**Background**

A cleaning contractor looks after shops and offices with hard floors of 100 to 1,000 m². It runs its own machines and pays for their repairs. It needs a compact self-driving floor scrubber that washes and dries the floor at night, finds its own way, and returns to a station to charge and change its water.

**Goals**

- Clean a track at least 390 mm wide, at 0.7 m/s or more.
- Work for 2 hours on a charge, and carry 10 kg of water.
- Keep clear of obstacles 220 mm high or more, and never drive down a stair.
- One control stops travel and cleaning at once. The robot then stays where it is, also on a ramp.
- With a flat battery, one standing person can push it on the level with at most 80 N, at a hand height of 800 mm or more.
- Daily cleaning, and changing what scrubs, need no tools.

**Constraints**

- Parked size at most 560 x 560 mm, and 720 mm high, to pass under tables.
- Dry mass 42 kg, so that two people can lift it over a step.
- Ramps of 7° and door sills of 8 mm.
- Wet floors, detergent and grit; IP33.
- The existing station has two charge contacts 96 mm apart and, between them, two water nozzles 36 mm apart. All are centred on the robot, 118 mm above the floor. It charges with up to 29.2 V and 15 A.
- 2,000 robots a year, at a production cost of about 2,500 euros each. The contractor's own workshop must be able to replace drives, pumps and motors.

## Design

**What the floor asks**

I allow 47 kg for the dry robot, though the brief wants 42, and 10 kg of water. A 7° ramp then asks 57 × 9.81 × sin 7° = 68 N, and 2% rolling resistance adds 11 N. On wheels of 165 mm that is 79 / 2 × 0.0825 = 3.3 N m each. A sill, a ramp's foot and a stair edge are the other hard cases, and all three depend on where the wheels stand.

**A roller, because a disc eats the length**

A 390 mm disc with 165 mm wheels behind it takes 555 of the 560 mm allowed, and leaves no place to dry the floor. Two small discs fit, but need a second drive or a gear between them, and collect no grit. A roller of 74 × 433 mm sits in a hood only 115 mm long, and its tufts throw grit over a rubber lip into a hopper. So the roller lies across the front, the curved squeegee follows it, and wheels and battery fill the rest.

The tufts press with about 60 N, so turning them asks 60 × 0.5 × 0.037 = 1.1 N m. A 140 W brushless motor gives 1.2 N m through a 3:1 belt. That is 8% more, on a guessed friction, so its heat in steady work has to be tested. At the 3.5 N m peak the belt pulls 3.5 / 0.0229 = 153 N, and it bears 180 N; the preload comes on top and must still be worked out. The motor sits above and behind the roller, so the roller can span nearly the full width.

The deck hangs on a self-locking actuator with a 30 mm stroke: 24 mm to the floor, 2 mm of tuft bend and 4 mm of wear. The lift pin runs in a slot with 12 mm of play, so the lowered deck floats. Two 14.9 mm stainless rods guide it in acetal bushes 95 mm long. Brush drag of 30 N acts 170 mm below the bushes' middle and costs about 2 × 0.2 × 30 × 170 / 95 = 21 N of friction, so shorter bushes would waste the brush pressure. Raising asks an estimated 110 N. The actuator gives 200 N, and the control board holds it to 150 N.

**Five wheels on an uneven floor**

Between the battery's bracket and each tyre I have 46 mm. A geared motor there would cut into the battery. Hub motors fit; they are rated at 6.5 N m and run at 93 rpm, which is 0.80 m/s. With three casters the drive wheels must be sprung, or a ramp's foot lifts them. The casters touch 389 mm apart, and the foot asks 237 × 152 / 389 × sin 7° = 11.3 mm of droop. Arms 95 mm long that swing 9° down give 14.9 mm.

Each spring presses with 135 N, straight above the axle. The tyre stands 38 mm outboard of it, so each arm's two polymer bushes, 30 mm apart, take 135 × 38 / 30 = 170 N, about 1 MPa. The arm is die cast in A380, and the same casting turned over serves the other side: one tool for both.

Spring-applied brakes of 8 N m hold each wheel when current is cut; the ramp asks 2.8 N m. They would also make pushing cost 2 × 8 / 0.0825 = 194 N. An electrical release fails with a flat battery, so a lever behind the side door frees both brakes by Bowden cables. Its switch keeps the drives dead meanwhile.

**Water above, dirt below**

One tank with a flexible partition would save space, but the partition is one more wearing part for the contractor to buy. I use two rigid tanks. The clean one sits in the head and the recovery tank in the body, with its neck rising through a bay in the clean tank so that a hand can rinse it. The fan's 20 kPa loads the recovery tank's lid with 0.29 × 0.19 × 20,000 = 1.1 kN, hence ribbed PP-GF30 with 3.5 mm tank walls. Their sag and creep aren't worked out yet. The clean tank carries no vacuum. It is rotationally moulded HDPE, whose tool is the cheaper one for a closed hollow shape.

**Seeing low things**

A lidar on top would still fit under 720 mm, but its plane would pass over a box 220 mm high. I put it in a slot from 179 to 212 mm above the floor. The price is a blind rear, so receivers and an ultrasonic pair guide the robot backward into the station at 0.1 m/s. Drop sensors look down 37 mm ahead of the nose caster's contact. Stopping from 0.8 m/s in that distance would take 0.8² / (2 × 0.037) = 8.6 m/s², which the tyres can't give. A depth camera therefore looks for edges further ahead, and without its view the robot keeps to 0.3 m/s.

**Frame, covers and cost**

The cost aim rules out press tools for seventeen sheet steel pieces at 2,000 a year. They are laser cut and, but for the flat chassis plate and foot straps, folded: 3.04 mm for the chassis, the running gear and the head's two cheeks, 1.9 mm for the rest. Clinch nuts let one person work from one side. Wet deck plates are stainless, and the hood is one aluminium extrusion that forms roof, grit ramp, water channel and screw ports together. The visible covers repay injection tools, in PC-ABS; visor and light ring are PC, the skirts PP. The folding handle is stainless tube on die-cast hubs, locked every 72° by a steel disc at each side.

I buy motors, fan, pump, valves, sensors, navigation computer and battery. The station's 29.2 V suits eight lithium iron phosphate cells: 25.6 V, 30 Ah.

**Wires, hoses and hands**

A 40 A breaker feeds one control board. Each contact of the stop button opens one of two relays in series. Cables rise behind the lidar's view and pass the chassis in grommets, with slack at wheels and deck. A stretch hose follows the squeegee.

Assembly starts at the chassis plate: rear casters and dock block, base covers, equipment panel and recovery tank. Deck, nose caster, drive unit and battery then go in from below, and come out that way with the shells on, once the skirts are off. Frames, head, clean tank and front shell follow. Four screws under the top deck free the front shell and bare the board and the fan's screws. A knob and two thumb nuts free roller, hopper and lip through the side.

**Check against the brief**

- Track and speed: met, 433 mm and 0.80 m/s.
- Two hours: to be tested. 768 Wh at 350 W gives 2.2 h, but at 15 A only 2.0 h, with no reserve for ageing. So the fan must draw less; how little still dries has to be tested.
- Water: slightly missed. The structure carries 10 kg: at worst the mid tray sees 98 × 292 / 4 / (158 × 1.9² / 6) = 75 MPa of its 235. But filling stops at 9.6 litres. Both tanks must grow by 0.4 litres. At 300 ml/min 10 litres last 33 minutes between visits to the station.
- Obstacles and stairs: to be tested. There is no moving bumper. The nose needs one that stops the drives at a touch. From 0.8 m/s the tyres' 130 N take 57 × 0.8² / (2 × 130) = 0.14 m, and it has room for 56 mm at most, so near people the robot keeps to 0.3 m/s, which takes 20 mm.
- Stop and hold: met on brake torque; grip on a wet ramp is to be tested.
- Pushing: hand height met, 888 mm. The force is to be tested: about 20 N, or 65 N if the deck was left down. On a ramp the lever must go back before letting go. A sprung grip on the handle must replace it, so that letting go brakes; its hand force has to be worked out.
- Daily care without tools: missed at the roller cap. Its knob lies flush, with a slot only 1.2 mm deep, so it asks for a coin; it needs a raised grip. Squeegee blades remain a workshop job from below.
- Size: met, 492 × 504 × 646 mm over handle, contacts and stop button. The bumper may add at most 56 mm to the length.
- Mass: missed, about 47 kg. The battery has nothing to spare, so 5 kg, and whatever the other changes add, must come off the steel frame, by aluminium where strength allows; a new weight sum must show that this is enough. A jerk of three times the weight pulls each side frame with 47 × 9.81 × 3 / 2 = 692 N. If the 43 mm rear foot took that alone, with 9 mm from wall to screw head, it would see 692 × 9 / (43 × 1.9² / 6) = 241 MPa, and its steel yields at 235. Straps of the same 1.9 mm under the screw heads halve this to about 123 MPa. The feet are still to be tested, for the robot drops if they give way.
- Ramp: torque met; grip to be tested. At a sharp crest the floor rises 195 × sin 3.5° = 12 mm between the casters, so the skirts stand 13 mm above it; at 10 mm they would graze.
- Sill: missed from rest. The 40 mm nose wheel asks about 150 × tan 53° = 200 N, and the tyres give about 130 N. An 80 mm wheel would ask 150 × tan 37° = 113 N, but its swivel circle doubles from 68 to 136 mm, and the length has only 56 mm left. So the robot backs off at 0.1 m/s and takes a run: at 0.8 m/s it carries 57 × 0.8² / 2 = 18 J, and lifting the nose takes 150 × 0.008 = 1.2 J. Crossing on the move is to be tested.
- IP33: missed. The head's vents are 4 mm high, and a 2.5 mm rod mustn't enter; they need narrower slots or a mesh. Spray is to be tested.
- Detergent and grit: to be tested. Alkaline cleaners attack the hood's bare aluminium and can crack PC-ABS, so the buyer must name the cleaner for a soak test.
- Station: sizes met; contacts 96 mm and ports 36 mm apart, 118 mm up. Docking is to be tested.
- Workshop repair: met for wheel drives and brush motor, from below. Fan, pump and lift actuator are to be tested: they sit behind the panel, and the pump's screws lie under the control board.
- Cost: not costed; a priced parts list must be set against the 2,500 euros. Folded steel, the shared arm casting, the rotomoulded tank and bought drives serve it.

The squeegee doesn't swing in turns, so tight turns may leave water. The robot goes over them again, straight and with the water off, or someone may slip; a test must show that this leaves them dry.

The model below doesn't have the larger tanks, the bumper, the sprung brake grip, the knob's raised grip, the finer vents and the lighter frame yet. All of them hold up its release, first of all brake grip and bumper. So do the fan's setting and the tests of frame feet and second drying pass.

design.py (build123d, millimetres) builds the pieces and their assembly, and ends with product, the parts list, where each made piece names the folder of its shop programs. Its other words: bodies: what moves as one, the first standing still; joins: how the copies of a body hold; joints: a tree, each at 0 in the pose drawn; stops: copies that meet at the end of a range; couples: gears, screws, belts and cables; followers: pushed along until they touch; rolls: how it runs on the floor; springs: their two ends; cables: drawn only; order: each copy with the way it comes from, and how far; show: about six seconds of the product at work; along: threaded on before the wire is fixed; slings: cloth or cord fast to two bodies; carries: the load of its use; yearly: how many are made in a year; spec: the ratings, loads, sizes and flows of such a product; drives: what moves each axis; tools: tool points with their payload. Part 1 of 5:

FILE: design.py
"""Compact self-driving floor scrubber. The front is -y, the robot's left is +x; the brush deck is raised and the handle folded."""
from collections import namedtuple
from functools import cache
from math import acos, asin, atan, atan2, cos, degrees, hypot, pi, radians, sin, sqrt, tan

from build123d import *


WIDTH, HEIGHT = 492, 629
WALL, LIGHT_WALL, GAP, DRAFT = 3, 2.5, 0.5, 1  # mouldings
PLATE, SHEET = 3.04, 1.9  # 11 and 14 gauge
BEND_R = {PLATE: 3.2, SHEET: 2}
CLEAR = {3: 3.4, 4: 4.5, 5: 5.5, 6: 6.6, 8: 8.4, 10: 10.5}  # ISO 273 clearance holes
PITCH, TAP_DRILL = {3: 0.5, 4: 0.7, 5: 0.8, 6: 1, 8: 1.25}, {3: 2.5, 4: 3.3, 5: 4.2, 6: 5.0, 8: 6.8}  # ISO 261
CLINCH, STUD_HOLE = {3: 4.2, 4: 5.4, 5: 6.4, 6: 8.7}, 5  # holes of the self-clinching nuts and standoffs, and of the stud M5
SIDES = (-1, 1)  # right, left


def both(*points):
    """The points of the left side and their twins on the right."""
    return [(s * p[0], *p[1:]) for p in points for s in SIDES]


def grid(us, vs):
    vs = list(vs)
    return [(u, v) for u in us for v in vs]


def polar(r, angle, centre=(0, 0)):
    return (centre[0] + r * cos(radians(angle)), centre[1] + r * sin(radians(angle)))


# Tiers: each outline is a core rectangle (half sizes) grown by a corner radius
BASE_CORE, UPPER_CORE = (80, 88), (90, 98)
BASE_Z, BASE_TOP, BASE_R = 32, 181, 159
BASE_SEAM_Y = 194
REAR_BEACONS = both((40, 155))  # x and z of the receivers that look at the dock
SKIRT_Z, SKIRT_TOP, SKIRT_R = 13, 36, 152  # a sharp crest of 7 degrees rises 12 between the casters
CUP_FLOOR = 3.5  # under the skirts' screws
CHASSIS_Z, CHASSIS_R = 170, 152
CHASSIS_TOP = CHASSIS_Z + PLATE
SLOT_Z = 176
SLOT_TOP, SLOT_R, LEDGE_R, SHELL_SCREW_R = SLOT_Z + WALL, CHASSIS_R + 0.8, 138, 145
BODY_Z, BODY_TOP, BODY_R, WAIST_R, REAR_Z = 212, 441, 143, 96, 205
LEAN = degrees(atan((BODY_R - WAIST_R) / (BODY_TOP - BODY_Z)))
SEAM_Y, SEAM_STEP_Y, SEAM_LEAN = 21, 30, 0.6
TRAY_TOP, TRAY_R, FLANGE_R = BODY_TOP - WALL, 90, 72
HEAD_Z, HEAD_TOP, HEAD_R, NECK_R = 451, 603, 94, 92
VISOR_Z, VISOR_Y = 468, 18
RING_Z, RING_TOP, RING_R, RIM_R, LID_R = 607, 628, 101, 90, 85

# Lidar slot
LIDAR_Y, LIDAR_D, LIDAR_FLANGE = -198, 44, (64, 52)
LIDAR_SCREWS = grid((-26, 26), (LIDAR_Y - 20, LIDAR_Y + 20))
CHEVRON = [(30, -162), (211, -56)]  # the left half of the black wall behind the lidar
SLOT_WALL_R = CHEVRON[1][0] - BASE_CORE[0]
SIDE_X = BASE_CORE[0] + SHELL_SCREW_R
SHELL_SCREWS = both(*grid((45,), (s * (BASE_CORE[1] + SHELL_SCREW_R) for s in SIDES)), (SIDE_X, -48),
                    *(polar(SHELL_SCREW_R, a, BASE_CORE) for a in (30, 58)),
                    polar(SHELL_SCREW_R, -30, (BASE_CORE[0], -BASE_CORE[1])))
SLOT_SCREWS = both((165, -170), (100, -162))
RANGER_Y, RANGER_PITCH = 22, 104
RANGER_SCREWS = both(*((SIDE_X, RANGER_Y + s * RANGER_PITCH / 2) for s in SIDES))
FLOOR_SCREWS = both((18, -152.5), (201, -36), (201, 100), (90, 209))

# Body
DOOR_Y, DOOR_Z, DOOR_TOP, DOOR_R, DOOR_GAP = -95, BODY_Z, 417, 11, 1.5
NOTCH_Z, NOTCH_SIZE = 312, (7, 38)
BROW = [(382, 90, 0), (398, 66, 16), (430, 78, 0)]  # height, half width, stand-off
DEPTH_WINDOW = (84, 10)
SONAR, FRONT_SONAR_Z, SIDE_SONAR = (52, 27), 362, (61, 492)
BEACON_Z, BEACON_PLATE, BEACON_PITCH, BEACON_D, BEACON_THREAD = 258, (38, 56), 30, 11, 8
GRIP_Y, GRIP_Z, POCKET_TOP, POCKET_X = (88, 142), (356, 432), 390, 165
GRIP_SCREWS, GRIP_SEAT_X = grid((98, 126), (403, 423)), 176
GRIP_WEB = 1.8  # two webs hang the pocket's roof on the screw bosses
NECK_SCREWS = both((88, -179), (170, 8), (170, 89), (35, 179))  # the first four hold the front shell
BAND_SCREW_X, BAND_SCREW_Z, BAND_PILOT = 60, 445.5, 2.3

# Head
CAMERA_Z, BEZEL, CAMERA_WINDOW = 568, (102, 36), (76, 17)
VENT_Y, VENT_Z, VENT_PITCH, VENT = 63, 586, 9, (38, 4)
SCREEN_Y, SCREEN = -126, (164, 92)
STOP_AT, STOP_TOP, STOP_D, STOP_HOLE, STOP_TRAVEL = (132, -138), 646, 26, 16.2, 2.5  # 16 mm panel hole, IEC 60947-5-1
VISOR_SCREWS, BRACKET_Y = grid((-75, 75), (490, 585)), -168
TOP_SCREWS, TOP_SEAT_Z = both((169, -72), (169, 72)), 617
LID_MAGNETS, MAGNET_D, FINGER_NOTCH = both((140, -40), (140, 130)), 6, (56, 15)
FILL_AT, FILL_D, FILL_HOLE, FILL_TOP = (0, -24), 63, 50, HEIGHT - 13  # the clean tank's neck
RINSE_AT, RINSE_D, RINSE_TOP, NECK_DRAFT = (0, 102), 116, HEIGHT - 15, 0.6  # the recovery tank's neck, across its foot
WELL_Z, WELL_D, SEAL_GAP = RING_Z + WALL, (96, 130), 2.5  # the top deck's dishes round both necks

# Handle; sizes along its axis are distances from the middle of the robot
PIVOT_Y, PIVOT_Z, HUB_D, BUTTON_D = 121, 564, 50, 29
HANDLE_X, TUBE_D, TUBE_WALL, TUBE_BEND = 217, 25.4, 1.2, 100
KNEE_Y, HANDLE_SLOPE, CROSSBAR_Z = -56, 38, 423
SLEEVE_START, SLEEVE_WALL, SLEEVE_BORE = 55, 0.5, TUBE_D - 0.6  # the grip's sleeve begins below the knee, and is shrunk on
TUBE_START, SOCKET_END, SOCKET_D, CROSS_SCREW = 26, 57, 35, 44  # ahead of the pivot
CROSS_HOLE = 4.1
PAD, PAD_X, NECK_X, HUB_X, CAP_X, BUTTON_X = (-27, 29, 27, 12), 196, 199, 234.5, 237, 238  # pad: front, rear, half height, radius
LUGS, LUG_W, LUG_R, DISC_R, DISC_T, LOCK_TRAVEL = 5, 8, 18.5, 14.5, 6.35, 4
SWING = 2 * 360 / LUGS
DISC_X, SHOULDER_X, SHOULDER_L, LEG_R = 196.2, 182, 35, 12.2
HUB_SCREWS = [(22.3, 0), (-7, 19.5), (-7, -19.5)]

# Brush deck
ROLLER_Y, ROLLER_Z, ROLLER_D = -114, 61, 74
RAISED = ROLLER_Z - ROLLER_D / 2  # new tufts over the floor; they give 2, and the stroke follows 4 of wear
LIFT, FLOAT = 30, 12  # the actuator's stroke; the deck's play on its pin
CAP_AT, CAP_R, CAP_REAR, CAP_SLOPE, CAP_Z, CAP_GAP = (-115, 67), 43, -35, 25, 34, 1.5
KNOB_AT, KNOB_D = (-120, 72), 46
CAP_PEGS = [(-142, 68), (-84, 68), (-120, 93)]
HOOD_X, HOOD_R, HOOD_REAR, HOOD_TOP, HOOD_FLOOR, ROOF = (-223, 214), 39, -46, 104, 58, 5
PORTS, WATER_PORT, PORT_D = [(-81, 91), (-45, 99), (-45, 64)], (-92, 99), 9  # the hood's screw ports and its water channel
RAMP, LIP_BOSS, LIP_BEAD, LIP, LIP_ANGLE = (-28, 7), 7, 3.6, (20.5, 1.8), 221  # the ramp's angles about the roller; its rubber lip
HOPPER_DRAINS, HOPPER_DRAIN_D, HOPPER_TAB = grid(range(-120, 121, 40), (-61,)), 8, (11, 13)  # they drip ahead of the squeegee
NOZZLES, INLET_X = [-197 + 55 * k for k in range(8)], -118
IDLER_X, DRIVE_X = HOOD_X[0] - PLATE, HOOD_X[1] + PLATE
END_FLOAT = 2  # for the roller's tolerance and warmth
ROLLER_X = (HOOD_X[0] + 1, HOOD_X[1] - 1 - END_FLOAT)
MOTOR_AT, MOTOR_D, MOTOR_L, BELT_X, BELT_W = (-60, 137), 57, 100, 220.5, 9
BELT_PITCH, BIG_TEETH, SMALL_TEETH, TENSION = 3, 48, 16, 3  # 3GT: it bears 180 N, and the peak pulls 153; the motor's travel in its slots
BELT_ANGLE = degrees(atan2(MOTOR_AT[1] - ROLLER_Z, MOTOR_AT[0] - ROLLER_Y))
GUARD_X, GUARD_GAP, GUARD_WALL, GUARD_EAR, GUARD_SCREWS = 240, 2.8, 1.6, 2, grid((-149, -73), (71,))
MOTOR_SCREWS = [polar(19, a, MOTOR_AT) for a in (10, 100, 190, 280)]
HOUSING_D, HOUSING_L, HOUSING_THREAD, HOUSING_SCREWS = 44, 25, 10, [polar(18, a) for a in (90, 210, 330)]
BEARING_BORE, BEARING_D, BEARING_W, SEAL_BORE, SEAL_D = 12, 28, 8, 15, 24  # 6001 and its lip seal
CLIP_D, CLIP_GROOVE = 10, (0.1, 1.4)  # for DIN 6799 10, from the bearing's face
DOG_PIN, DOG_D, SPINDLE_L = 37, 4, (44, 23)  # inboard of the drive plate; inboard, outboard
PULLEY_SEAT, SPINDLE_FLAT, FLAT_L = 11.98, 5, 7
IDLER_D, IDLER_L, IDLER_COLLAR, IDLER_THREAD = 15.5, 15.5, 4, 9
PORT_THREAD, PLUG_THREAD, NOZZLE_D, IDLER_PORTS, IDLER_STUD = 14, 8, 1.2, PORTS[::2], 11
BRIDGE_TOP, BRIDGE_SCREWS = HOOD_TOP + PLATE, grid((-92, -40, 40, 92), (-62,))
LIFT_Y, LIFT_PIN_Z, LIFT_ROD_D = -94, 132, 16
LIFT_SCREWS = grid((-28, 28), (LIFT_Y - 10, LIFT_Y + 10))
DECK_SEATS, PILOT_D, PILOT_L, PILOT_STUD = both((98, -100)), 17, 10, 6  # the springs that press the brush down; the pilots of deck and wheel springs
SQUEEGEE_Y, SQUEEGEE_R, SQUEEGEE_X, SQUEEGEE_Z, SQUEEGEE_HALF = -22, 720, 220, (29, 47), 10
BLADE, BLADE_SCREWS, BLADE_SCREW_Z = 2, (-16, -9.5, -3, 3, 9.5, 16), 39  # angles along the arc
BLADE_Z, STRIP_Z, BLADE_TOP, BLADE_NOTCH = RAISED - 4, SQUEEGEE_Z[0] + 2, SQUEEGEE_Z[1] - 0.5, (4, 5)
SQUEEGEE_CENTRE = (0, SQUEEGEE_Y - SQUEEGEE_R)
SQUEEGEE_RISE, SQUEEGEE_TILT = HOOD_FLOOR - SQUEEGEE_Z[1], 1  # it floats under the deck, and rolls in the play of its bushes
POSTS, POST_D, POST_HEAD, POST_THREAD, POST_FLAT, POST_SEAT = both((50, -24)), 9.8, (14, 3), 12, 4, (16, 6)
GUIDES, GUIDE_ROD_D, GUIDE_ROD_L, GUIDE_STUD, TOMMY_D, TOMMY_Z = both((80, -28)), 14.9, 143, 14, 4, 8
RELIEF_D, RELIEF_W = {6: 4.6, 8: 6.2}, 2.5  # thread reliefs
Bush = namedtuple("Bush", "bore d length flange_d flange screw neck")
GUIDE_BUSH, POST_BUSH = Bush(15, 21, 50, 46, 5, 18, 40), Bush(10.5, 15, 32, 37, 4, 14, 0)
GUIDE_SCREWS, POST_SCREWS = ([(x + s * bush.screw, y) for x, y in places for s in SIDES] for places, bush in ((GUIDES, GUIDE_BUSH), (POSTS, POST_BUSH)))

# Running gear
WHEEL_D, WHEEL_W, TRACK, AXLE_Y, AXLE_D, AXLE_FLAT = 165, 46, 380, 52, 16, 6.5
AXLE_Z, ARM_L, PEG_R, PEG_D = WHEEL_D / 2, 95, 50, 10
WHEEL_WINDOW = (WHEEL_W + 6, 58)  # at full bump the tyre rises through the chassis and the side frame's foot
ARM_SWING = (-4.5, 9)  # bump and droop: a wheel drops 14.9, and the foot of a 7 degree ramp asks 11.3
BAR_Y, BAR_D, JOURNAL_D, BAR_X = AXLE_Y + ARM_L, 15.875, 15, 168  # 5/8 inch bar
BAY_X, SHELF_Z, BAY_Y = 121, 24, (0, 140)
ARM_X, SPRING_X, SPRING_PAD = (BAY_X + 1.2, 163), 152, 21
JOURNAL, BAR_CLIP_D, BAR_GROOVE = JOURNAL_D - 0.04, 12, (ARM_X[1] + 1.2, ARM_X[1] + 2.55)  # for DIN 6799 12
ARM_BORE, AXLE_BOSS = 17, (SPRING_X - 12, TRACK / 2 - WHEEL_W / 2 - 2)
AXLE_END, AXLE_GROOVE, AXLE_PLAY = 126, (AXLE_BOSS[0] - 1.5, AXLE_BOSS[0] - 0.15), 0.04  # the same clip keeps the axle in its arm
RELEASE_X, RELEASE_R, RELEASE_TOP = (AXLE_END - 3, AXLE_GROOVE[0] - 1), 15, 32  # the brakes' release heads, on the axles' ends
RELEASE_SCREW_X, RELEASE_SCREW_L, LEAD_SLOT = 132, 8, 9
BOWDEN_D, BOWDEN_BEND, BOWDEN_SOCKET, BOWDEN_Y = 4, 40, (8, 6), -10  # the sheath and its radius; its socket, across and long; its lane
BOWDEN_AT = (sum(RELEASE_X) / 2, AXLE_Z + 24)  # x and z of the head's socket
BAY_SCREWS, SHELF_SCREWS, SHELF_X = both((151, 10), (135, 74), (151, 170)), both((134, 20), (134, 120)), 144
SPRING_SEATS, FOOT_TOP = both((SPRING_X, AXLE_Y)), SHELF_Z + 2 * PLATE
BATTERY, BATTERY_Y, BATTERY_SOCKET_Z, SOCKET_DEPTH = (232, 132, 137), 70, 135, 8
REAR_CASTERS, REAR_CASTER = both((90, 186)), (50, 18, 66)  # wheel, trail, height
NOSE_CASTER_AT, NOSE_CASTER, STEM_L = (0, -199), (40, 14, 54), 16
REAR_BRACKET, NOSE_BRACKET = (135, 163, 219), (80, -222, -170)  # half width, front, rear
REAR_BRACKET_SCREWS, NOSE_BRACKET_SCREWS = both((121, 174), (121, 206)), both((95, -182), (95, -210))
NOSE_LIP, NOSE_RELIEF = (64, 18, 7), 9  # lips make the caster's seat a channel: half length, height, reach past the legs; their bend reliefs
NOSE_HEEL = (-142, 130, 152, 94)  # each leg reaches back over the hood and bears on the chassis: its end, its underside at leg and end, its flange's edge
NOSE_SKIRT_SCREWS, SIDE_SKIRT_SCREWS, REAR_SKIRT_SCREWS = both((58, -196)), both((134, 70)), both((22, 207))
DROP_SENSORS, SENSOR_TURNS, SENSOR_EAR, SENSOR_SEAT = both((100, -222), (142, 206)), (180, 0, 90, 90), 17, 28
SENSOR_SCREWS = [polar(-SENSOR_EAR, turn, at) for at, turn in zip(DROP_SENSORS, SENSOR_TURNS)]
DOCK_Z, DOCK, DOCK_WALL_Y, DOCK_FACE_Y = 118, (132, 36), 226, 251
CONTACT_D, CONTACT_HEAD, CONTACT_STUD, CONTACT_RELIEF = 15, 3, 21, 2
LUG_Y, LUG_T, LUG_REACH, LUG_L = DOCK_FACE_Y - WALL - 6.8, 1.2, 9.5, 12  # clamped between two nuts, behind washer and wall
FUNNEL_D, FUNNEL_DEPTH = (26, 19), 7  # they lead the dock's nozzles into the water ports
DOCK_CONTACTS, DOCK_PORTS, DOCK_SCREWS = (-48, 48), (-18, 18), grid((-74, 74), (DOCK_Z,))

# Upper frame and tanks
FRAME_X, FRAME_Y = 160, (-105, 150)
FRAME_SCREWS, MID_SCREWS = both((173, -38), (173, 5), (173, 112)), both((146, -96), (146, 99))
CHEEK_SCREWS, CHEEK_Y = both((144, -62), (144, 4), (144, 70)), (-84, 86)
PANEL_Y, PANEL_X = -136, 135
PANEL_FEET, BRACKET_FEET = both((25, PANEL_Y + 13)), both((28, BRACKET_Y + 18))
BOARD, BOARD_Z, STANDOFF = (220, 120), 354, 10
BOARD_HOLES = grid((-104, 0, 104), (-54, 54))
COVER_SCREWS, DRIVER_Z = grid((-126, 126), (BOARD_Z - 60, BOARD_Z + 60)), 250
PLUGS = {  # the way that each of the board's sockets faces, and its place along that edge
    "valve": (180, -42), "battery": (180, -20), "drain": (180, 2), "right brake": (180, 20), "pump": (180, 40),
    "brush": (0, -40), "lift": (0, -20), "left brake": (0, 0), "fan": (0, 20), "lidar": (0, 40),
    "right sonar": (90, -90), "computer": (90, -72), "rear sonar": (90, -52), "stop": (90, 52), "left sonar": (90, 70), "light": (90, 88),
    "right ranger": (270, -90), "right drops": (270, -72), "wheels": (270, -42), "front sonar": (270, -18), "beacons": (270, 18),
    "bus": (270, 42), "left drops": (270, 72), "left ranger": (270, 90)}
PLUG_NOTCH = {"battery": 20, "wheels": 20, "brush": 19, "fan": 19, "right drops": 16, "left drops": 16}  # XT60, Mini-Fit, three cables; else 12
MINI_FIT_PEGS = (7.15, 4.2)  # behind the board's edge; to each side
PLUG_Y, CORNER_X = -150, 144
DRIVER, DRIVER_SCREWS = (120, 54), grid((-67, 67), (DRIVER_Z - 18, DRIVER_Z + 18))
FAN_AT, FAN_D, FAN_Z, EXHAUST_AT, EXHAUST_Z = (88, -70), 108, (232, 330), (39, -28), (150, 262)
FAN_SCREWS = grid((FAN_AT[0] + 12, FAN_AT[0] + 38), (FAN_Z[0] + 10, FAN_Z[0] + 42))
PUMP_AT, VALVE_AT = (-85, 340), (-112, 256)  # on the back of the panel
PUMP_SCREWS, VALVE_SCREWS = ([(x, z + s * pitch) for s in SIDES] for (x, z), pitch in ((PUMP_AT, 22), (VALVE_AT, 12)))
COMPUTER_Z = 500
COMPUTER_SCREWS, CAMERA_SCREWS = grid((-50, 50), (COMPUTER_Z - 30, COMPUTER_Z + 30)), grid((-30, 30), (CAMERA_Z,))
SPEAKER_AT = (VENT_Y - 20, VENT_Z - 30)
SPEAKER_SCREWS = [(SPEAKER_AT[0] + s * 26, SPEAKER_AT[1]) for s in SIDES]
BREAKER_AT, FILTER_AT = (-16, 380), (-16, 268)  # what drips lies under what is live
BREAKER_SCREWS, FILTER_SCREWS = ([(y, z + s * pitch) for s in SIDES] for (y, z), pitch in ((BREAKER_AT, 26), (FILTER_AT, 36)))
LEVER_Y, LEVER_Z, LEVER, LEVER_SHAFT = -36, 329, (70, 10, 8), 6  # the brakes' release lever, between breaker and filter: length, width, thickness
LEVER_CASE, LEVER_DEPTH, LEVER_PILOT, LEVER_PIVOT = (38, 30), 26, (20, 22), (-FRAME_X - 18, LEVER_Y, LEVER_Z)
LEVER_AT, LEVER_PILOT_AT = (LEVER_Y + (LEVER_CASE[0] - LEVER[1]) / 2, LEVER_Z), (BOWDEN_Y - 5, LEVER_Z)
LEVER_REST, LEVER_SWING = 20, 160  # it hangs off the plumb line with the brakes on, and stands upright with them off
LEVER_SCREWS, LEVER_SOCKETS = ([(y, LEVER_Z + s * pitch) for s in SIDES] for y, pitch in ((LEVER_Y + 1, 9), (BOWDEN_Y, 5)))
LEVER_LEADS = (BOWDEN_Y - 11, LEVER_Z)  # to its switch
HINGE_E, HINGE_DEPTH, HINGE_Z, DOOR_SWING = 16, 8, (240, 385), 100  # the door's axis: behind its edge, under its face
HINGE_WEB, HINGE_PIN, HINGE_SEAT, HINGE_HOLE, STRIKER_WEB_Y = 13, 3, 2.98, 3.2, 14
HINGE_WEB_Y = DOOR_Y + HINGE_E + HINGE_WEB - SHEET
HINGE_SCREWS, STRIKER_SCREWS = grid((-55,), (260, 358)), grid((31,), (NOTCH_Z - 14, NOTCH_Z + 2))
TANK_X, TANK_Y, TANK_TOP, TANK_R, TANK_WALL, TANK_RIM = 146, (-2, 184), 421, (20, 66), 3.5, 8
GASKET, BATTERY_PAD, LID_Z = 3, 8, TANK_TOP + 2  # foam, free thickness; the tank lid on its squeezed gasket
DRAIN_L, DRAIN_HOSE, FITTING_HOLE = 22, (18.5, 12.5), 12
HAND_HOSE, HAND_HOSE_Z, HAND_ANGLE = (24, 19), 128, 98  # it pulls out of the rear, and empties the recovery tank by hand
HAND_AT, HAND_END = (polar(r, HAND_ANGLE, (-BASE_CORE[0], BASE_CORE[1])) for r in (64, 157.8))
BASKET_D, BASKET_Z, BASKET_SEAT, BASKET_WALL, BASKET_KEY = 98, 335, RINSE_TOP - 14, 2, 6
LEVEL_AT, OVERFLOW_AT, OVERFLOW_Z, OVERFLOW_D, OVERFLOW_HOLE = (30, 590), (-62, -62), 595, 12, 16  # the clean tank's level at 9.6 litres, and at 9.9
SEAT = (100, 40, 130)  # the recovery tank's foot: half width, front, rear
SPIGOT_D, SPIGOT_Z, SPIGOT_Y, HOSE_D, HOSE_BORE, DRAIN_AT = 28, 400, -24, 33, 26.5, (-18, 154)
TANK_CLIPS = [*((x, 40, 90 - 90 * s) for s in SIDES for x in [s * (TANK_X + TANK_RIM)]), *((x, TANK_Y[1] + TANK_RIM, 90) for x in (-50, 50)),
              *((x, TANK_Y[0] - TANK_RIM, 270) for x in (-90, 44))]
CLEAN_X, CLEAN_Y, CLEAN_TOP, CLEAN_R, CLEAN_STEP = 147, (-122, 168), 602, (25, 55), 448
SUMP, SUMP_Z = (-122, -42, -82, -27), 428  # x and y
CLEAN_OUTLET, CLEAN_INLET = (-106, -50), (-78, -44)
TANK_Z, FRAME_TOP = 178, TRAY_TOP - SHEET
DRAIN_SCREWS = grid((DRAIN_AT[0] - 10, DRAIN_AT[0] + 10), (182,))
BATTERY_WAY, BRUSH_WAY, FEED_WAY, WHEEL_WAYS, REAR_WAYS, WAY_D = (-42, -24), (40, MOTOR_AT[0]), (INLET_X,
        -50), both((CORNER_X, -16)), both((56, 196)), 20  # cable holes
ROUND_WAYS, LIGHT_WAY = WHEEL_WAYS + REAR_WAYS + [BATTERY_WAY, BRUSH_WAY, FEED_WAY, OVERFLOW_AT], (PLUGS["light"][1], RING_Z + 7)
FRONT_WAYS, FRONT_WAY, HEAD_WAYS, HEAD_WAY = both((62, -104)), (44, WAY_D), both((80, PLUG_Y)), (72, 14)


# ---------------------------------------------------------------- planes, outlines and features

CUT, KEEP, FAR = Mode.SUBTRACT, Mode.INTERSECT, 700


def at_x(x):
    return Plane.YZ.offset(x)


def at_y(y):
    """Sketch axes x and z; the normal points to the front."""
    return Plane.XZ.offset(-y)


def at_z(z):
    return Plane.XY.offset(z)


def taper(depth, angle=DRAFT):
    return depth * tan(radians(angle))


def outline(*corners):
    """A face from its corners (u, v) or (u, v, radius)."""
    points, edges, ends = [Vector(c[0], c[1]) for c in corners], [], []
    for k, (p, c) in enumerate(zip(points, corners)):
        back, on = (points[k - 1] - p).normalized(), (points[(k + 1) % len(points)] - p).normalized()
        half, r = radians(back.get_angle(on)) / 2, c[2] if len(c) > 2 else 0
        ends.append((p + back * (r / tan(half)), p + on * (r / tan(half)), p + (back + on).normalized() * (r / sin(half) - r), r))
    for k, (a, b, middle, r) in enumerate(ends):
        if (a - ends[k - 1][1]).length > 1e-6:
            edges.append(Edge.make_line(ends[k - 1][1], a))
        if r:
            edges.append(Edge.make_three_point_arc(a, middle, b))
    face = Face(Wire(edges))
    return face if face.normal_at().Z > 0 else -face


def rect(u0, u1, v0, v1, r=0, r1=None):
    """A rectangle with corner radius r at v0 and r1 at v1."""
    r1 = r if r1 is None else r1
    return outline((u0, v0, r), (u1, v0, r), (u1, v1, r1), (u0, v1, r1))


def centred(size, at=(0, 0), r=None, grow=0):
    """A rounded rectangle about a point; without r, an oblong."""
    w, h = size[0] / 2 + grow, size[1] / 2 + grow
    return rect(at[0] - w, at[0] + w, at[1] - h, at[1] + h, min(w, h) if r is None else max(r + grow, 0))


def disc(d, at=(0, 0)):
    return Face(Wire([Edge.make_circle(d / 2, Plane((*at, 0)))]))


def plan(core, r):
    return rect(-core[0] - r, core[0] + r, -core[1] - r, core[1] + r, r)


def lofted(*faces):
    return Solid.make_loft([f.outer_wire() for f in faces], ruled=True)


def levels(core, *rows):
    """The sketches of a tier, one for each (corner radius, height)."""
    return [at_z(z) * plan(core, r) for r, z in rows]


def tier(core, *rows):
    return lofted(*levels(core, *rows))


def prism(plane, face, depth):
    return Solid.extrude(plane * face, plane.z_dir * depth)


def tapering(plane, shape, depth, angle=DRAFT):
    """The sketches at both ends of shape(grow), carried depth along the plane's normal and narrowing by the angle."""
    return [plane * shape(0), plane.offset(depth) * shape(-taper(abs(depth), angle))]


def drafted(plane, shape, depth, angle=DRAFT):
    return lofted(*tapering(plane, shape, depth, angle))


def block(x0, x1, y0, y1, z0, z1):
    return Solid.make_box(abs(x1 - x0), abs(y1 - y0), abs(z1 - z0), Plane((min(x0, x1), min(y0, y1), min(z0, z1))))


def rod(plane, at, d, depth, angle=0):
    start = Plane(plane.from_local_coords((*at, 0)), x_dir=plane.x_dir, z_dir=plane.z_dir * (1 if depth > 0 else -1))
    if angle:
        return Solid.make_cone(d / 2, d / 2 - taper(abs(depth), angle), abs(depth), start)
    return Solid.make_cylinder(d / 2, abs(depth), start)


def bosses(plane, points, d, depth, angle=0):
    add([rod(plane, p, d, depth, angle) for p in points])


def holes(plane, points, d, depth, angle=0):
    add([rod(plane, p, d, depth, angle) for p in points], mode=CUT)


def tapped_hole(plane, size, thread, beyond):
    holes(plane, [(0, 0)], size, thread)
    holes(plane, [(0, 0)], TAP_DRILL[size], thread + beyond)


def half_section(*profile, plane=Plane.XY):
    """The sketch of a round piece about the plane's normal, from (diameter, distance) pairs."""
    return plane * (Plane.XZ * outline(*((p[0] / 2, *p[1:]) for p in profile)))


def grooved(d, root, start, end):
    return [(d, start), (root, start), (root, end), (d, end)]


def threaded_stud(size, length, relief):
    """The half section of a stud under z = 0, from its tip."""
    return [(0, -length), (size - 1.2, -length), (size, 0.6 - length), (size, -relief), (RELIEF_D[size], -relief), (RELIEF_D[size], 0)]


def turned(*profile, plane=Plane.XY):
    return Solid.revolve(half_section(*profile, plane=plane), 360, Axis(plane.origin, plane.z_dir))


def sector(r0, r1, a0, a1, centre=(0, 0)):
    inner, outer = ([(*polar(r, a, centre), 0) for a in (a0, (a0 + a1) / 2, a1)] for r in (r0, r1))
    return Face(Wire([Edge.make_line(inner[0], outer[0]), Edge.make_three_point_arc(*outer), Edge.make_line(outer[2], inner[2]),
                      Edge.make_three_point_arc(*inner[::-1])]))


def bent(plane, points, t, depth):
    """Sheet of thickness t that lies to the left of the line through the points, with the brake's radius at each corner."""
    line = [Vector(*p) for p in points]
    ways = [(b - a).normalized() for a, b in zip(line, line[1:])]
    lefts = [Vector(-w.Y, w.X) for w in ways]
    near, far = [(line[0].X, line[0].Y)], [tuple(line[0] + lefts[0] * t)[:2]]
    for p, a, b, m, n in zip(line[1:], ways, ways[1:], lefts, lefts[1:]):
        inside, q = a.cross(b).Z < 0, p + (m + n) * (t / (1 + m.dot(n)))
        near.append((p.X, p.Y, BEND_R[t] + t * (not inside)))
        far.append((q.X, q.Y, BEND_R[t] + t * inside))
    return prism(plane, outline(*near, (line[-1].X, line[-1].Y), tuple(line[-1] + lefts[-1] * t)[:2], *far[::-1]), depth)


def rim_of(part, axis, end):
    """The edges round the first (0) or last (-1) face along an axis."""
    return part.faces().sort_by(axis)[end].outer_wire().edges()


def eased(room, axis, end, r=1.2):
    """A cutter with that rim rounded, so that it leaves a fillet in the moulding."""
    return room.fillet(r, rim_of(room, axis, end))


def base_r(z):
    return BASE_R - taper(z - BASE_Z)


def body_r(z):
    return BODY_R - taper(z - BODY_Z, LEAN)


def head_r(z):
    return HEAD_R + taper(z - HEAD_Z)


def front_of_body(z):
    """The body's leaning front at that height; the normal points out."""
    return Plane((0, -UPPER_CORE[1] - body_r(z), z), x_dir=(1, 0, 0), z_dir=(0, -cos(radians(LEAN)), sin(radians(LEAN))))


def side_of_head(side, y, z):
    return Plane((side * (UPPER_CORE[0] + head_r(z)), y, z), x_dir=(0, side, 0), z_dir=(side * cos(radians(DRAFT)), 0, -sin(radians(DRAFT))))


def rear_of_head(z):
    return Plane((0, UPPER_CORE[1] + head_r(z), z), x_dir=(-1, 0, 0), z_dir=(0, cos(radians(DRAFT)), -sin(radians(DRAFT))))


def rear_of_base(x, z):
    return Plane((x, BASE_CORE[1] + base_r(z), z), x_dir=(-1, 0, 0), z_dir=(0, cos(radians(DRAFT)), sin(radians(DRAFT))))


FLANK = Plane((-UPPER_CORE[0] - BODY_R, 0, BODY_Z), x_dir=(0, -1, 0), z_dir=(-cos(radians(LEAN)), 0, sin(radians(LEAN))))  # the door's face
FACE = Plane((0, -UPPER_CORE[1] - head_r(CAMERA_Z), CAMERA_Z), x_dir=(1, 0, 0), z_dir=(0, -cos(radians(DRAFT)), -sin(radians(DRAFT))))  # the visor's face, at the camera's height
BODY_WALL = WALL / cos(radians(LEAN))
ON_X = Plane((0, 0, 0), x_dir=(0, 1, 0), z_dir=(1, 0, 0))


def up_flank(z):
    return (z - BODY_Z) / cos(radians(LEAN))


# ---------------------------------------------------------------- covers of the base

def arch(grow=0, bottom=BASE_Z - 1):
    """The outline (y, z) of the roller cap and of the bulge across from it."""
    r, (y, z), half = CAP_R + grow, CAP_AT, radians(90 + CAP_SLOPE - DRAFT) / 2
    top = polar(r / cos(half), 180 - DRAFT - degrees(half), (y, z))
    rear = CAP_REAR + grow
    shoulder = top[1] - taper(rear - top[0], CAP_SLOPE)
    return outline((top[0] - taper(top[1] - bottom), bottom), (rear + taper(shoulder - bottom), bottom), (rear, shoulder, 8 + grow), (*top, r))


def bulge(inset):
    with BuildPart() as part:
        extrude(at_x(200) * arch(CAP_GAP - inset, BASE_Z - inset), WIDTH / 2 - 200 - inset)
        extrude(at_y(0) * outline((0, BASE_Z - inset), (WIDTH / 2 - inset, BASE_Z - inset), (WIDTH / 2 - inset - taper(100), BASE_Z - inset + 100),
                                  (0, BASE_Z - inset + 100)), 200, mode=KEEP)
        fillet(rim_of(part, Axis.X, -1).sort_by(Axis.Z)[1:], 4.5 - inset)
    return part.part


@cache
def base_form():
    with BuildPart() as form:
        loft(levels(BASE_CORE, (BASE_R, BASE_Z), (base_r(BASE_TOP), BASE_TOP)))
        fillet(rim_of(form, Axis.Z, -1), 2)
        add(bulge(0))
    return form.part


def base_room():
    return tier(BASE_CORE, (base_r(BASE_Z - 1) - WALL, BASE_Z - 1), (base_r(CHASSIS_TOP) - WALL, CHASSIS_TOP))


def across(y, z, side):
    """All that lies on one side of a seam across the robot, which passes y at the height z and leans by its draft."""
    line = lambda h: y + taper(z - h, SEAM_LEAN) + side * GAP / 2
    return prism(at_x(-FAR / 2), outline((line(0), 0), (side * FAR, 0), (side * FAR, FAR), (line(FAR), FAR)), FAR)


def dock_openings():
    """For the dock block, the receivers above it, and the hand drain hose."""
    faces = centred(DOCK, (0, DOCK_Z), 8), *(disc(BEACON_THREAD + 0.4, at) for at in REAR_BEACONS), disc(HAND_HOSE[0] + 1.6, (HAND_END[0], HAND_HOSE_Z))
    return [prism(at_y(FAR), face, FAR - 200) for face in faces]


def base_cover(side):
    with BuildPart() as shell:
        add(base_form())
        add([eased(base_room(), Axis.Z, -1), bulge(WALL)], mode=CUT)
        loft(levels(BASE_CORE, (CHASSIS_R + 1.2, SLOT_Z), (CHASSIS_R + 1.4, BASE_TOP + 1)), mode=CUT)
        extrude(at_z(CHASSIS_Z) * plan(BASE_CORE, LEDGE_R), 10, mode=CUT)
        extrude(at_x(-200) * arch(CAP_GAP), -60, mode=CUT)
        add(dock_openings(), mode=CUT)
        holes(at_z(CHASSIS_TOP), SHELL_SCREWS + RANGER_SCREWS, CLEAR[4], WALL)
        add(across(BASE_SEAM_Y, BASE_TOP, side), mode=KEEP)
    return shell.part


def make_base_shell():
    return base_cover(-1)


def make_dock_panel():
    return base_cover(1)


def cap_room():
    return drafted(at_x(-200), lambda g: arch(g - LIGHT_WALL + 0.4, CAP_Z - 5), -(WIDTH / 2 - 200 - WALL))


def cap_back():
    return tier(BASE_CORE, (BASE_R - 3, 0), (BASE_R - 3.5, 130))


def make_roller_cap():
    face = -WIDTH / 2
    with BuildPart() as cap:
        loft(tapering(at_x(-200), lambda g: arch(g + 0.4, CAP_Z - g), face + 200))
        fillet(rim_of(cap, Axis.X, 0).sort_by(Axis.Z)[1:], 3)
        add([eased(cap_room(), Axis.X, 0), cap_back()], mode=CUT)
        bosses(at_x(face + WALL), [KNOB_AT], KNOB_D + 5, WALL, 20)
        holes(at_x(face), [KNOB_AT], KNOB_D + 1.2, WALL, 3)
        holes(at_x(face + WALL), [KNOB_AT], 12, WALL)
        bosses(at_x(face + WALL), CAP_PEGS, 7, IDLER_X - face - WALL, 1)
        bosses(at_x(IDLER_X), CAP_PEGS[:2], 4.6, 2.5)
        holes(at_x(IDLER_X + 3), CAP_PEGS, 2.4, face + 2 * WALL - IDLER_X - 3, 0.5)
    return cap.part


def make_cap_knob():
    with BuildPart() as knob:
        revolve(half_section((0, 0), (KNOB_D, 0, 0.6), (KNOB_D, WALL), (11, WALL), (10.6, 12), (6.04, 12), (5.88, 3.4), (0, 3.4)), Axis.Z)
        loft(tapering(Plane.XY, lambda g: centred((KNOB_D - 2, 2.4), grow=g), 1.2, 5), mode=CUT)
    return knob.part


def skirt_form(inset=0):
    with BuildPart() as form:
        loft(levels(BASE_CORE, (SKIRT_R - 1 - inset, SKIRT_Z + inset), (SKIRT_R - inset, SKIRT_TOP + inset)))
        fillet(rim_of(form, Axis.Z, 0), 5 - inset)
    return form.part


def skirt_cups(points, top):
    bosses(at_z(SKIRT_Z + 1), points, 18, top - SKIRT_Z - 1, 2)
    holes(at_z(SKIRT_Z), points, 13, top - SKIRT_Z - CUP_FLOOR, 2)
    holes(at_z(top), points, CLEAR[4], -CUP_FLOOR)


def sensor_seats(pair):
    bosses(at_z(SKIRT_Z + 1), SENSOR_SCREWS[pair], 6.6, SENSOR_SEAT - SKIRT_Z - 1, 1)
    holes(at_z(SENSOR_SEAT), SENSOR_SCREWS[pair], 2.25, SKIRT_Z + WALL - SENSOR_SEAT, 0.5)
    for at, turn in zip(DROP_SENSORS[pair], SENSOR_TURNS[pair]):
        seat = Plane(Pos(*at, SKIRT_Z) * Rot(0, 0, turn))
        loft(tapering(seat.offset(1), lambda g: centred((24.6, 16.6), r=3, grow=g), 7))
        loft(tapering(seat.offset(8), lambda g: centred((20.6, 12.6), r=1, grow=g), LIGHT_WALL - 8), mode=CUT)
        extrude(seat * centred((14, 6)), LIGHT_WALL, mode=CUT)


def make_nose_skirt():
    with BuildPart() as skirt:
        add(skirt_form())
        add(skirt_form(LIGHT_WALL), mode=CUT)
        rear = CAP_AT[0] - CAP_R - 3
        extrude(at_x(-FAR / 2) * outline((rear, 0), (FAR, 0), (FAR, 100), (rear - taper(100), 100)), FAR, mode=CUT)
        extrude(at_z(0) * disc(72, NOSE_CASTER_AT), SKIRT_Z + 5, mode=CUT)
        extrude(at_z(0) * rect(-36, 36, NOSE_CASTER_AT[1], 0), SKIRT_Z + 5, mode=CUT)
        skirt_cups(NOSE_SKIRT_SCREWS, NOSE_CASTER[2])
        sensor_seats(slice(0, 2))
    return skirt.part


def make_rear_skirt():
    with BuildPart() as skirt:
        add(skirt_form())
        add(skirt_form(LIGHT_WALL), mode=CUT)
        front, inner, outer = CAP_REAR + 4, TRACK / 2 - WHEEL_W / 2 - 5, TRACK / 2 + WHEEL_W / 2 + 4
        extrude(at_x(-FAR / 2) * outline((front, 0), (-FAR, 0), (-FAR, 100), (front + taper(100), 100)), FAR, mode=CUT)
        edge = -BASE_CORE[0] - SKIRT_R  # the wall runs on under the roller cap
        loft([*(at_z(z) * rect(edge + 1 - g, edge + 3 - g, CAP_AT[0] - CAP_R + 5 - g, front + 6) for z, g in ((SKIRT_Z + 2, 0.1), (RAISED - 1, 0.6)))])
        well = [(outer, -50), (outer, AXLE_Y + 68, 8), (inner, AXLE_Y + 68, 8), (inner, -3, 8)]
        extrude(at_z(0) * outline(*well, *((-p[0], *p[1:]) for p in well[::-1])), SKIRT_Z + 5, mode=CUT)
        holes(at_z(0), REAR_CASTERS, 86, SKIRT_Z + 5)
        skirt_cups(SIDE_SKIRT_SCREWS, SHELF_Z)
        skirt_cups(REAR_SKIRT_SCREWS, REAR_CASTER[2])
        sensor_seats(slice(2, 4))
    return skirt.part


def slot_wall(grow=0):
    (x0, y0), (x1, y1) = CHEVRON
    slope = atan2(y1 - y0, x1 - x0)
    nose, shoulder = (x0 + grow * tan(slope / 2), y0 - grow), (x1 + grow, y1 - grow * tan(radians(45) - slope / 2))
    left = [(*nose, 24 + grow), (*shoulder, 20 + grow), (x1 + grow, BASE_CORE[1] + SLOT_WALL_R + grow, SLOT_WALL_R + grow)]
    return outline(*left, *((-p[0], *p[1:]) for p in left[::-1]))


def slot_room():
    return drafted(at_z(SLOT_Z), lambda g: slot_wall(g - LIGHT_WALL), BODY_Z - SLOT_Z - LIGHT_WALL)


def make_slot_deck():
    with BuildPart() as deck:
        extrude(at_z(SLOT_Z) * plan(BASE_CORE, SLOT_R), WALL)
        loft(tapering(at_z(SLOT_Z), slot_wall, BODY_Z - SLOT_Z))
        add(slot_room(), mode=CUT)
        extrude(at_z(BODY_Z) * slot_wall(-16), -WALL, mode=CUT)
        bosses(at_z(BODY_Z - 1), FLOOR_SCREWS, 7.6, -12, 1)
        holes(at_z(BODY_Z), FLOOR_SCREWS, 2.8, -13)
        bosses(at_z(SLOT_Z), SLOT_SCREWS, 8.5, CHASSIS_TOP - SLOT_Z, 3)
        holes(at_z(CHASSIS_TOP), SHELL_SCREWS + SLOT_SCREWS + RANGER_SCREWS, CLEAR[4], 8)
        extrude(at_z(SLOT_Z) * centred(LIDAR_FLANGE, (0, LIDAR_Y), 5, 1), WALL, mode=CUT)
    return deck.part


FLOOR_TOP = BODY_Z + 8
FLOOR_R = body_r(FLOOR_TOP) - BODY_WALL - 0.4


def make_body_floor():
    """The black ceiling of the lidar slot; its rim backs the body shells."""
    r = FLOOR_R
    with BuildPart() as floor:
        loft(levels(UPPER_CORE, (r - 0.2, BODY_Z), (r, FLOOR_TOP)))
        loft(levels(UPPER_CORE, (r - LIGHT_WALL - 0.2, BODY_Z + LIGHT_WALL), (r - LIGHT_WALL, FLOOR_TOP)), mode=CUT)
        extrude(at_z(BODY_Z) * slot_wall(-16), LIGHT_WALL, mode=CUT)
        loft(tapering(at_z(BODY_Z + 9), lambda g: centred((60, 26), (-UPPER_CORE[0] - r - 4, DOOR_Y + 9), 4, g), -10), mode=CUT)  # room for the door's edge
        holes(at_z(BODY_Z), FLOOR_SCREWS, 4, LIGHT_WALL)
        holes(at_z(BODY_Z), both((SIDE_X - 5, RANGER_Y)), 7, LIGHT_WALL)
    return floor.part


# ---------------------------------------------------------------- covers of the body

def body_form(inset=0, bottom=REAR_Z - 1, top=BODY_TOP):
    return tier(UPPER_CORE, (body_r(bottom) - inset, bottom), (body_r(top) - inset, top))


def seam(z):
    return SEAM_Y + taper(BODY_TOP - z, SEAM_LEAN)


def half_body(bottom, side):
    with BuildPart() as half:
        add(body_form(0, bottom))
        fillet(rim_of(half, Axis.Z, -1), 3)
        add(eased(body_form(BODY_WALL, top=TRAY_TOP), Axis.Z, -1), mode=CUT)
        extrude(at_z(TRAY_TOP) * plan(UPPER_CORE, FLANGE_R), WALL, mode=CUT)
        holes(at_z(TRAY_TOP), NECK_SCREWS, CLEAR[4], WALL)
        add(across(SEAM_Y, BODY_TOP, side), mode=KEEP)
    return half.part


def brow_line(k):
    z, half, off = BROW[k]
    return Vector(half, -UPPER_CORE[1] - body_r(z) - off, z)


BROW_FACE = Plane((0, *tuple((brow_line(0) + brow_line(1)) / 2)[1:]), x_dir=(1, 0, 0), z_dir=Vector(1, 0, 0).cross(brow_line(1) - brow_line(0)))  # looks at the floor ahead


def brow(inset):
    """A wedge with sloping ends; its faces run on into the shell."""
    low, tip, high = (brow_line(k) for k in range(3))
    with BuildPart() as wedge:
        add(block(-130, 130, -240, -UPPER_CORE[1] - 80, BROW[0][0] - 20, TRAY_TOP - 1))
        faces = [(low, BROW_FACE.z_dir), (tip, Vector(1, 0, 0).cross(high - tip)), (low, -front_of_body(BROW[0][0]).z_dir)]
        end = (tip - low).cross(high - low) * -1
        faces[2:] = [(low + Vector(0, 8, 0), faces[2][1])]
        faces += [(Vector(s * low.X, low.Y, low.Z), Vector(s * end.X, end.Y, end.Z)) for s in SIDES]
        for k, (point, out) in enumerate(faces):
            split(bisect_by=Plane(point - out.normalized() * inset * (k != 2), z_dir=out), keep=Keep.BOTTOM)
    return wedge.part


def door_outline(grow=0):
    """(y, z); the rear edge is the seam."""
    rear = lambda z: seam(z) - GAP / 2 + 10 * grow
    return outline((DOOR_Y - grow, DOOR_Z - 5 * grow, 0 if grow else 8), (rear(DOOR_Z), DOOR_Z - 5 * grow), (rear(DOOR_TOP), DOOR_TOP + grow),
                   (DOOR_Y - grow + taper(DOOR_TOP - DOOR_Z, 0.6), DOOR_TOP + grow, DOOR_R + grow))

def make_front_shell():
    with BuildPart() as shell:
        add(half_body(BODY_Z, -1))
        add(brow(0) - body_form(BODY_WALL))
        add(brow(WALL), mode=CUT)
        extrude(at_x(-150) * door_outline(DOOR_GAP), -100, mode=CUT)
        tilt = abs(BROW_FACE.z_dir.Y)
        extrude(at_y(-190) * centred((DEPTH_WINDOW[0], DEPTH_WINDOW[1] * tilt + 2.2), (0, BROW_FACE.origin.Z + 0.9)), 40, mode=CUT)
        extrude(at_y(-190) * centred(SONAR, (0, FRONT_SONAR_Z - 0.3), grow=0.5), 40, mode=CUT)
        extrude(at_y(-210) * centred(BEACON_PLATE, (0, BEACON_Z - 0.3), 12, 0.5), 40, mode=CUT)
        for s in SIDES:
            extrude(at_z(TRAY_TOP) * centred((18, 30), (s * BAND_SCREW_X, -UPPER_CORE[1] - TRAY_R + 15), 1), WALL, mode=CUT)  # for the tray's tabs
    return shell.part


def grip_outline(grow=0):
    return rect(GRIP_Y[0] - grow, GRIP_Y[1] + grow, GRIP_Z[0] - grow, GRIP_Z[1] + grow, 4 + grow)


def make_rear_shell():
    with BuildPart() as shell:
        add(half_body(REAR_Z, 1))
        extrude(at_x(-FAR / 2) * outline((0, REAR_Z), (SEAM_STEP_Y, REAR_Z), (SEAM_STEP_Y - 1, BODY_Z), (0, BODY_Z)), FAR, mode=CUT)
        extrude(at_x(-FAR / 2) * grip_outline(0.3), FAR, mode=CUT)
    return shell.part


HINGE = FLANK * Pos(-DOOR_Y - HINGE_E, 0, -HINGE_DEPTH)  # on the door's axis, which is its y
HINGE_AXIS = Plane(HINGE.position, x_dir=FLANK.x_dir, z_dir=FLANK.y_dir)
CATCH = (-6, up_flank(NOTCH_Z))


KNUCKLES = [(-DOOR_Y - HINGE_E, up_flank(z) + way * 2.3) for z, way in zip(HINGE_Z, SIDES)]


def door_moulding():
    """Its outer face is z = 0; y runs up the flank."""
    with BuildPart() as door:
        extrude(outline((-DOOR_Y, 0, 8), (GAP - seam(DOOR_Z), 0), (GAP - seam(DOOR_TOP), up_flank(DOOR_TOP)),
                        (-DOOR_Y - taper(DOOR_TOP - DOOR_Z, 0.6), up_flank(DOOR_TOP), DOOR_R)), -WALL)
        extrude(centred((2 * NOTCH_SIZE[0], NOTCH_SIZE[1]), (-seam(NOTCH_Z), up_flank(NOTCH_Z)), 5), -WALL, mode=CUT)
        for at in KNUCKLES:
            loft(tapering(at_z(-1), lambda g: centred((11, 4), at, 1, g), -HINGE_DEPTH - 4, 0.6))
        bosses(at_z(-1), [CATCH], MAGNET_D + 4, -6, 1)  # magnet seat
        holes(at_z(-7), [CATCH], MAGNET_D + 0.1, 3)
    return door.part


def make_door():
    with BuildPart() as door:
        add(door_moulding())
        holes(at_y(0), [(KNUCKLES[0][0], -HINGE_DEPTH)], HINGE_SEAT, -up_flank(DOOR_TOP))
    return door.part


def grip_pocket(grow):
    return drafted(at_x(215), lambda g: rect(GRIP_Y[0] + 2.2 - grow - g, GRIP_Y[1] - 2.2 + grow + g, GRIP_Z[0] + 2.2 - grow - g,
                                             POCKET_TOP + grow + g, 2.5 + grow + g), POCKET_X - grow - 215)


def make_left_grip():
    with BuildPart() as grip:
        extrude(at_x(FRAME_X) * grip_outline(), 60)
        add(body_form(BODY_WALL - 0.4), mode=CUT)
        add(grip_pocket(2))
        bosses(at_x(200), GRIP_SCREWS, 10.2, GRIP_SEAT_X - 2.5 - 200, 0.6)
        bosses(at_x(GRIP_SEAT_X), GRIP_SCREWS, 7.6, FRAME_X - GRIP_SEAT_X, 0.6)
        for y, top in GRIP_SCREWS[1::2]:
            loft(tapering(at_x(200), lambda g: centred((GRIP_WEB, top - POCKET_TOP), (y, (top + POCKET_TOP) / 2), 0, g), POCKET_X - 200, 0.5))
        add(body_form(), mode=KEEP)
        add(grip_pocket(0), mode=CUT)
        holes(at_x(200), GRIP_SCREWS, 6.4, GRIP_SEAT_X - 200, 0.6)
        holes(at_x(GRIP_SEAT_X), GRIP_SCREWS, 3.8, FRAME_X - GRIP_SEAT_X, 0.6)
    return grip.part


def make_right_grip():
    with BuildPart() as grip:
        add(make_left_grip())
        mirror(about=Plane.YZ, mode=Mode.REPLACE)
    return grip.part


def make_beacon_plate():
    with BuildPart() as plate:
        extrude(centred(BEACON_PLATE, r=12), -WALL)
        extrude(at_z(-WALL) * centred(BEACON_PLATE, r=12, grow=5), -2)
        loft(tapering(at_z(-WALL - 2), lambda g: centred(BEACON_PLATE, r=12, grow=g - 2), 2.5, 3), mode=CUT)
        holes(Plane.XY, grid((0,), (-BEACON_PITCH / 2, BEACON_PITCH / 2)), BEACON_THREAD + 0.2, -WALL)
    return plate.part


# ---------------------------------------------------------------- covers of the head

def band_room():
    return tier(UPPER_CORE, (NECK_R - LIGHT_WALL + 0.1, BODY_TOP), (NECK_R - LIGHT_WALL, HEAD_Z - 2))


def make_neck_band():
    with BuildPart() as band:
        loft(levels(UPPER_CORE, (NECK_R + 0.2, BODY_TOP), (NECK_R, HEAD_Z)))
        add(band_room(), mode=CUT)
        extrude(at_z(BODY_TOP) * plan(UPPER_CORE, FLANGE_R), 20, mode=CUT)
        bosses(at_z(HEAD_Z - 2), NECK_SCREWS, 9, BODY_TOP - HEAD_Z + 2, 1)
        holes(at_z(BODY_TOP), NECK_SCREWS, CLEAR[4] + 0.2, HEAD_Z - BODY_TOP, 0.6)
        holes(at_y(-180), both((BAND_SCREW_X, BAND_SCREW_Z)), CLEAR[3], 20)
    return band.part


def head_form(inset=0, bottom=HEAD_Z, top=HEAD_TOP):
    return tier(UPPER_CORE, (head_r(bottom) - inset, bottom), (head_r(top) - inset, top))


def visor_field(gap=0):
    rear = lambda z: VISOR_Y + gap + taper(z - VISOR_Z, 0.6)
    return prism(at_x(-FAR / 2), outline((-FAR, VISOR_Z - gap), (rear(VISOR_Z), VISOR_Z - gap), (rear(FAR), FAR), (-FAR, FAR)), FAR)


def pad_outline(grow=0, at=(0, 0)):
    front, rear, half, r = PAD
    return rect(at[0] + front - grow, at[0] + rear + grow, at[1] - half - grow, at[1] + half + grow, r + grow)


def make_head_shell():
    with BuildPart() as shell:
        add(head_form())
        add(eased(head_form(WALL, HEAD_Z + WALL), Axis.Z, 0), mode=CUT)
        extrude(at_z(HEAD_Z) * plan(UPPER_CORE, FLANGE_R), WALL, mode=CUT)
        holes(at_z(HEAD_Z), NECK_SCREWS, CLEAR[4], WALL)
        add(visor_field(0.3), mode=CUT)
        openings = [centred(VENT, (VENT_Y, VENT_Z - k * VENT_PITCH)) for k in range(3)]
        openings += [centred(SONAR, SIDE_SONAR, grow=0.3), pad_outline(0.4, (PIVOT_Y, PIVOT_Z))]
        add([prism(at_x(-FAR / 2), face, FAR) for face in openings], mode=CUT)
        extrude(at_y(FAR) * centred(SONAR, (0, SIDE_SONAR[1]), grow=0.3), FAR - 180, mode=CUT)
    return shell.part


def make_visor():
    with BuildPart() as visor:
        add(head_form(0.4, top=HEAD_TOP - 0.2))
        add(head_form(0.4 + WALL), mode=CUT)
        add(visor_field(), mode=KEEP)
        for x, z in VISOR_SCREWS:
            inner = -UPPER_CORE[1] - head_r(z) + 0.4 + WALL
            bosses(at_y(inner - 1), [(x, z)], 7.6, inner - 1 - BRACKET_Y, 0.6)
            holes(at_y(BRACKET_Y), [(x, z)], 3, BRACKET_Y - inner - 0.2, 0.5)
        extrude(at_y(-180) * centred(BEZEL, (0, CAMERA_Z), grow=0.2), 30, mode=CUT)
    return visor.part


def make_camera_bezel():
    def ring(grow, z):
        return at_z(z) * centred(BEZEL, grow=grow)
    with BuildPart() as bezel:
        loft([ring(-0.05, 0), ring(0, -WALL - 0.4)])
        loft([ring(4, -WALL - 0.4), ring(4, -WALL - 2.4)])
        loft([ring(-1.5, -WALL - 2.4), ring(-4, -7)])
        loft([ring(-1.2, 0), ring(-6, -4.6)], mode=CUT)
        loft(tapering(at_z(-4.6), lambda g: centred(CAMERA_WINDOW, (0, 1), grow=g + 1.8), 3.4, 5))
        loft(tapering(at_z(-7), lambda g: centred(CAMERA_WINDOW, (0, 1), grow=g + 0.4), 7), mode=CUT)
    return bezel.part


def deck_room():
    return tier(UPPER_CORE, (RIM_R - 2.2, HEAD_TOP), (RIM_R - 2.6, HEIGHT - 2 * WALL))


def neck_d(z):
    """Across the recovery tank's neck."""
    return RINSE_D - 2 * taper(z - LID_Z - WALL, NECK_DRAFT)


NECKS = [(FILL_AT, FILL_D), (RINSE_AT, round(neck_d(WELL_Z)))]


def wells(grow=0):
    """The dishes that keep spilt water at the necks; the rear one runs on under the lid's finger notch."""
    top, half, rear = at_z(HEIGHT - WALL), FINGER_NOTCH[0] / 2 + 2 + grow, UPPER_CORE[1] + LID_R + 0.5 + 1.3 * grow
    depth = WELL_Z - grow - top.origin.Z
    bay = drafted(top, lambda g: rect(-half - g, half + g, RINSE_AT[1], rear + g), depth)
    return [*(rod(top, at, d + 2 * grow, depth, DRAFT) for (at, _), d in zip(NECKS, WELL_D)), bay]


def make_top_deck():
    floor = HEIGHT - WALL
    with BuildPart() as deck:
        loft(levels(UPPER_CORE, (RING_R - 0.45, HEAD_TOP), (RING_R - 0.4, RING_Z)))
        loft(levels(UPPER_CORE, (RIM_R + 0.4, RING_Z), (RIM_R, HEIGHT)))
        fillet(rim_of(deck, Axis.Z, -1), 0.8)
        add(eased(deck_room(), Axis.Z, -1), mode=CUT)
        loft(levels(UPPER_CORE, (LID_R + 0.6, floor), (LID_R + 0.8, HEIGHT)), mode=CUT)
        bosses(at_z(floor - 1), TOP_SCREWS, 14.5, TOP_SEAT_Z - floor + 1, 2)
        holes(at_z(floor), TOP_SCREWS, 9.5, TOP_SEAT_Z + WALL - floor, 2)
        holes(at_z(floor), TOP_SCREWS, CLEAR[4], -20)
        bosses(at_z(floor - 1), LID_MAGNETS, MAGNET_D + 6, -7.5, 2)
        holes(at_z(floor), LID_MAGNETS, MAGNET_D + 3.4, -3, 1)
        holes(at_z(floor - 3), LID_MAGNETS, MAGNET_D + 0.1, -3)
        for x in (-100, 100):  # ribs that hold the clean tank down
            loft(tapering(at_z(floor - WALL), lambda g: centred((2.6, 210), (x, 40), grow=g), CLEAN_TOP + 1.5 - floor + WALL, 0.6))
        extrude(at_z(floor) * centred(SCREEN, (0, SCREEN_Y), 8, -6), -WALL, mode=CUT)
        holes(at_z(floor), [STOP_AT], STOP_HOLE, -WALL)
        add(wells(WALL))
        add(wells(), mode=CUT)
        add([rod(at_z(WELL_Z), at, d + 2 * SEAL_GAP, -WALL) for at, d in NECKS], mode=CUT)
        holes(at_y(-FAR / 4), [LIGHT_WAY], 5, 20)  # for the light strip's lead
    return deck.part


def ring_form(inset):
    with BuildPart() as form:
        loft(levels(UPPER_CORE, (RING_R - inset, RING_Z), (RING_R - inset - 0.4, RING_TOP - inset)))
        fillet(rim_of(form, Axis.Z, -1), 9.5 - inset)
    return form.part


def make_light_ring():
    with BuildPart() as ring:
        add(ring_form(0))
        add(ring_form(WALL), mode=CUT)
        extrude(at_z(RING_Z) * plan(UPPER_CORE, RIM_R + 0.5), 30, mode=CUT)
    return ring.part


def make_lid():
    with BuildPart() as lid:
        extrude(at_z(HEIGHT - WALL) * plan(UPPER_CORE, LID_R), WALL)
        fillet(rim_of(lid, Axis.Z, -1), 0.6)
        extrude(at_z(HEIGHT) * centred(SCREEN, (0, SCREEN_Y), 3, 0.4), -WALL, mode=CUT)
        holes(at_z(HEIGHT), [STOP_AT], STOP_D + 1, -WALL)
        extrude(at_z(HEIGHT) * centred((FINGER_NOTCH[0], 2 * FINGER_NOTCH[1]), (0, UPPER_CORE[1] + LID_R), 8), -WALL, mode=CUT)
        bosses(at_z(HEIGHT - WALL), LID_MAGNETS, MAGNET_D + 2.8, -3)
        holes(at_z(HEIGHT - WALL), LID_MAGNETS, MAGNET_D + 0.1, -3)
    return lid.part


# ---------------------------------------------------------------- handle; hub pieces have the pivot as their x axis

CROSSBAR_Y = KNEE_Y - (PIVOT_Z - CROSSBAR_Z) / tan(radians(HANDLE_SLOPE))
HANDLE_LINE = [(HANDLE_X, PIVOT_Y - TUBE_START, PIVOT_Z), (HANDLE_X, KNEE_Y, PIVOT_Z), (HANDLE_X, CROSSBAR_Y, CROSSBAR_Z)]
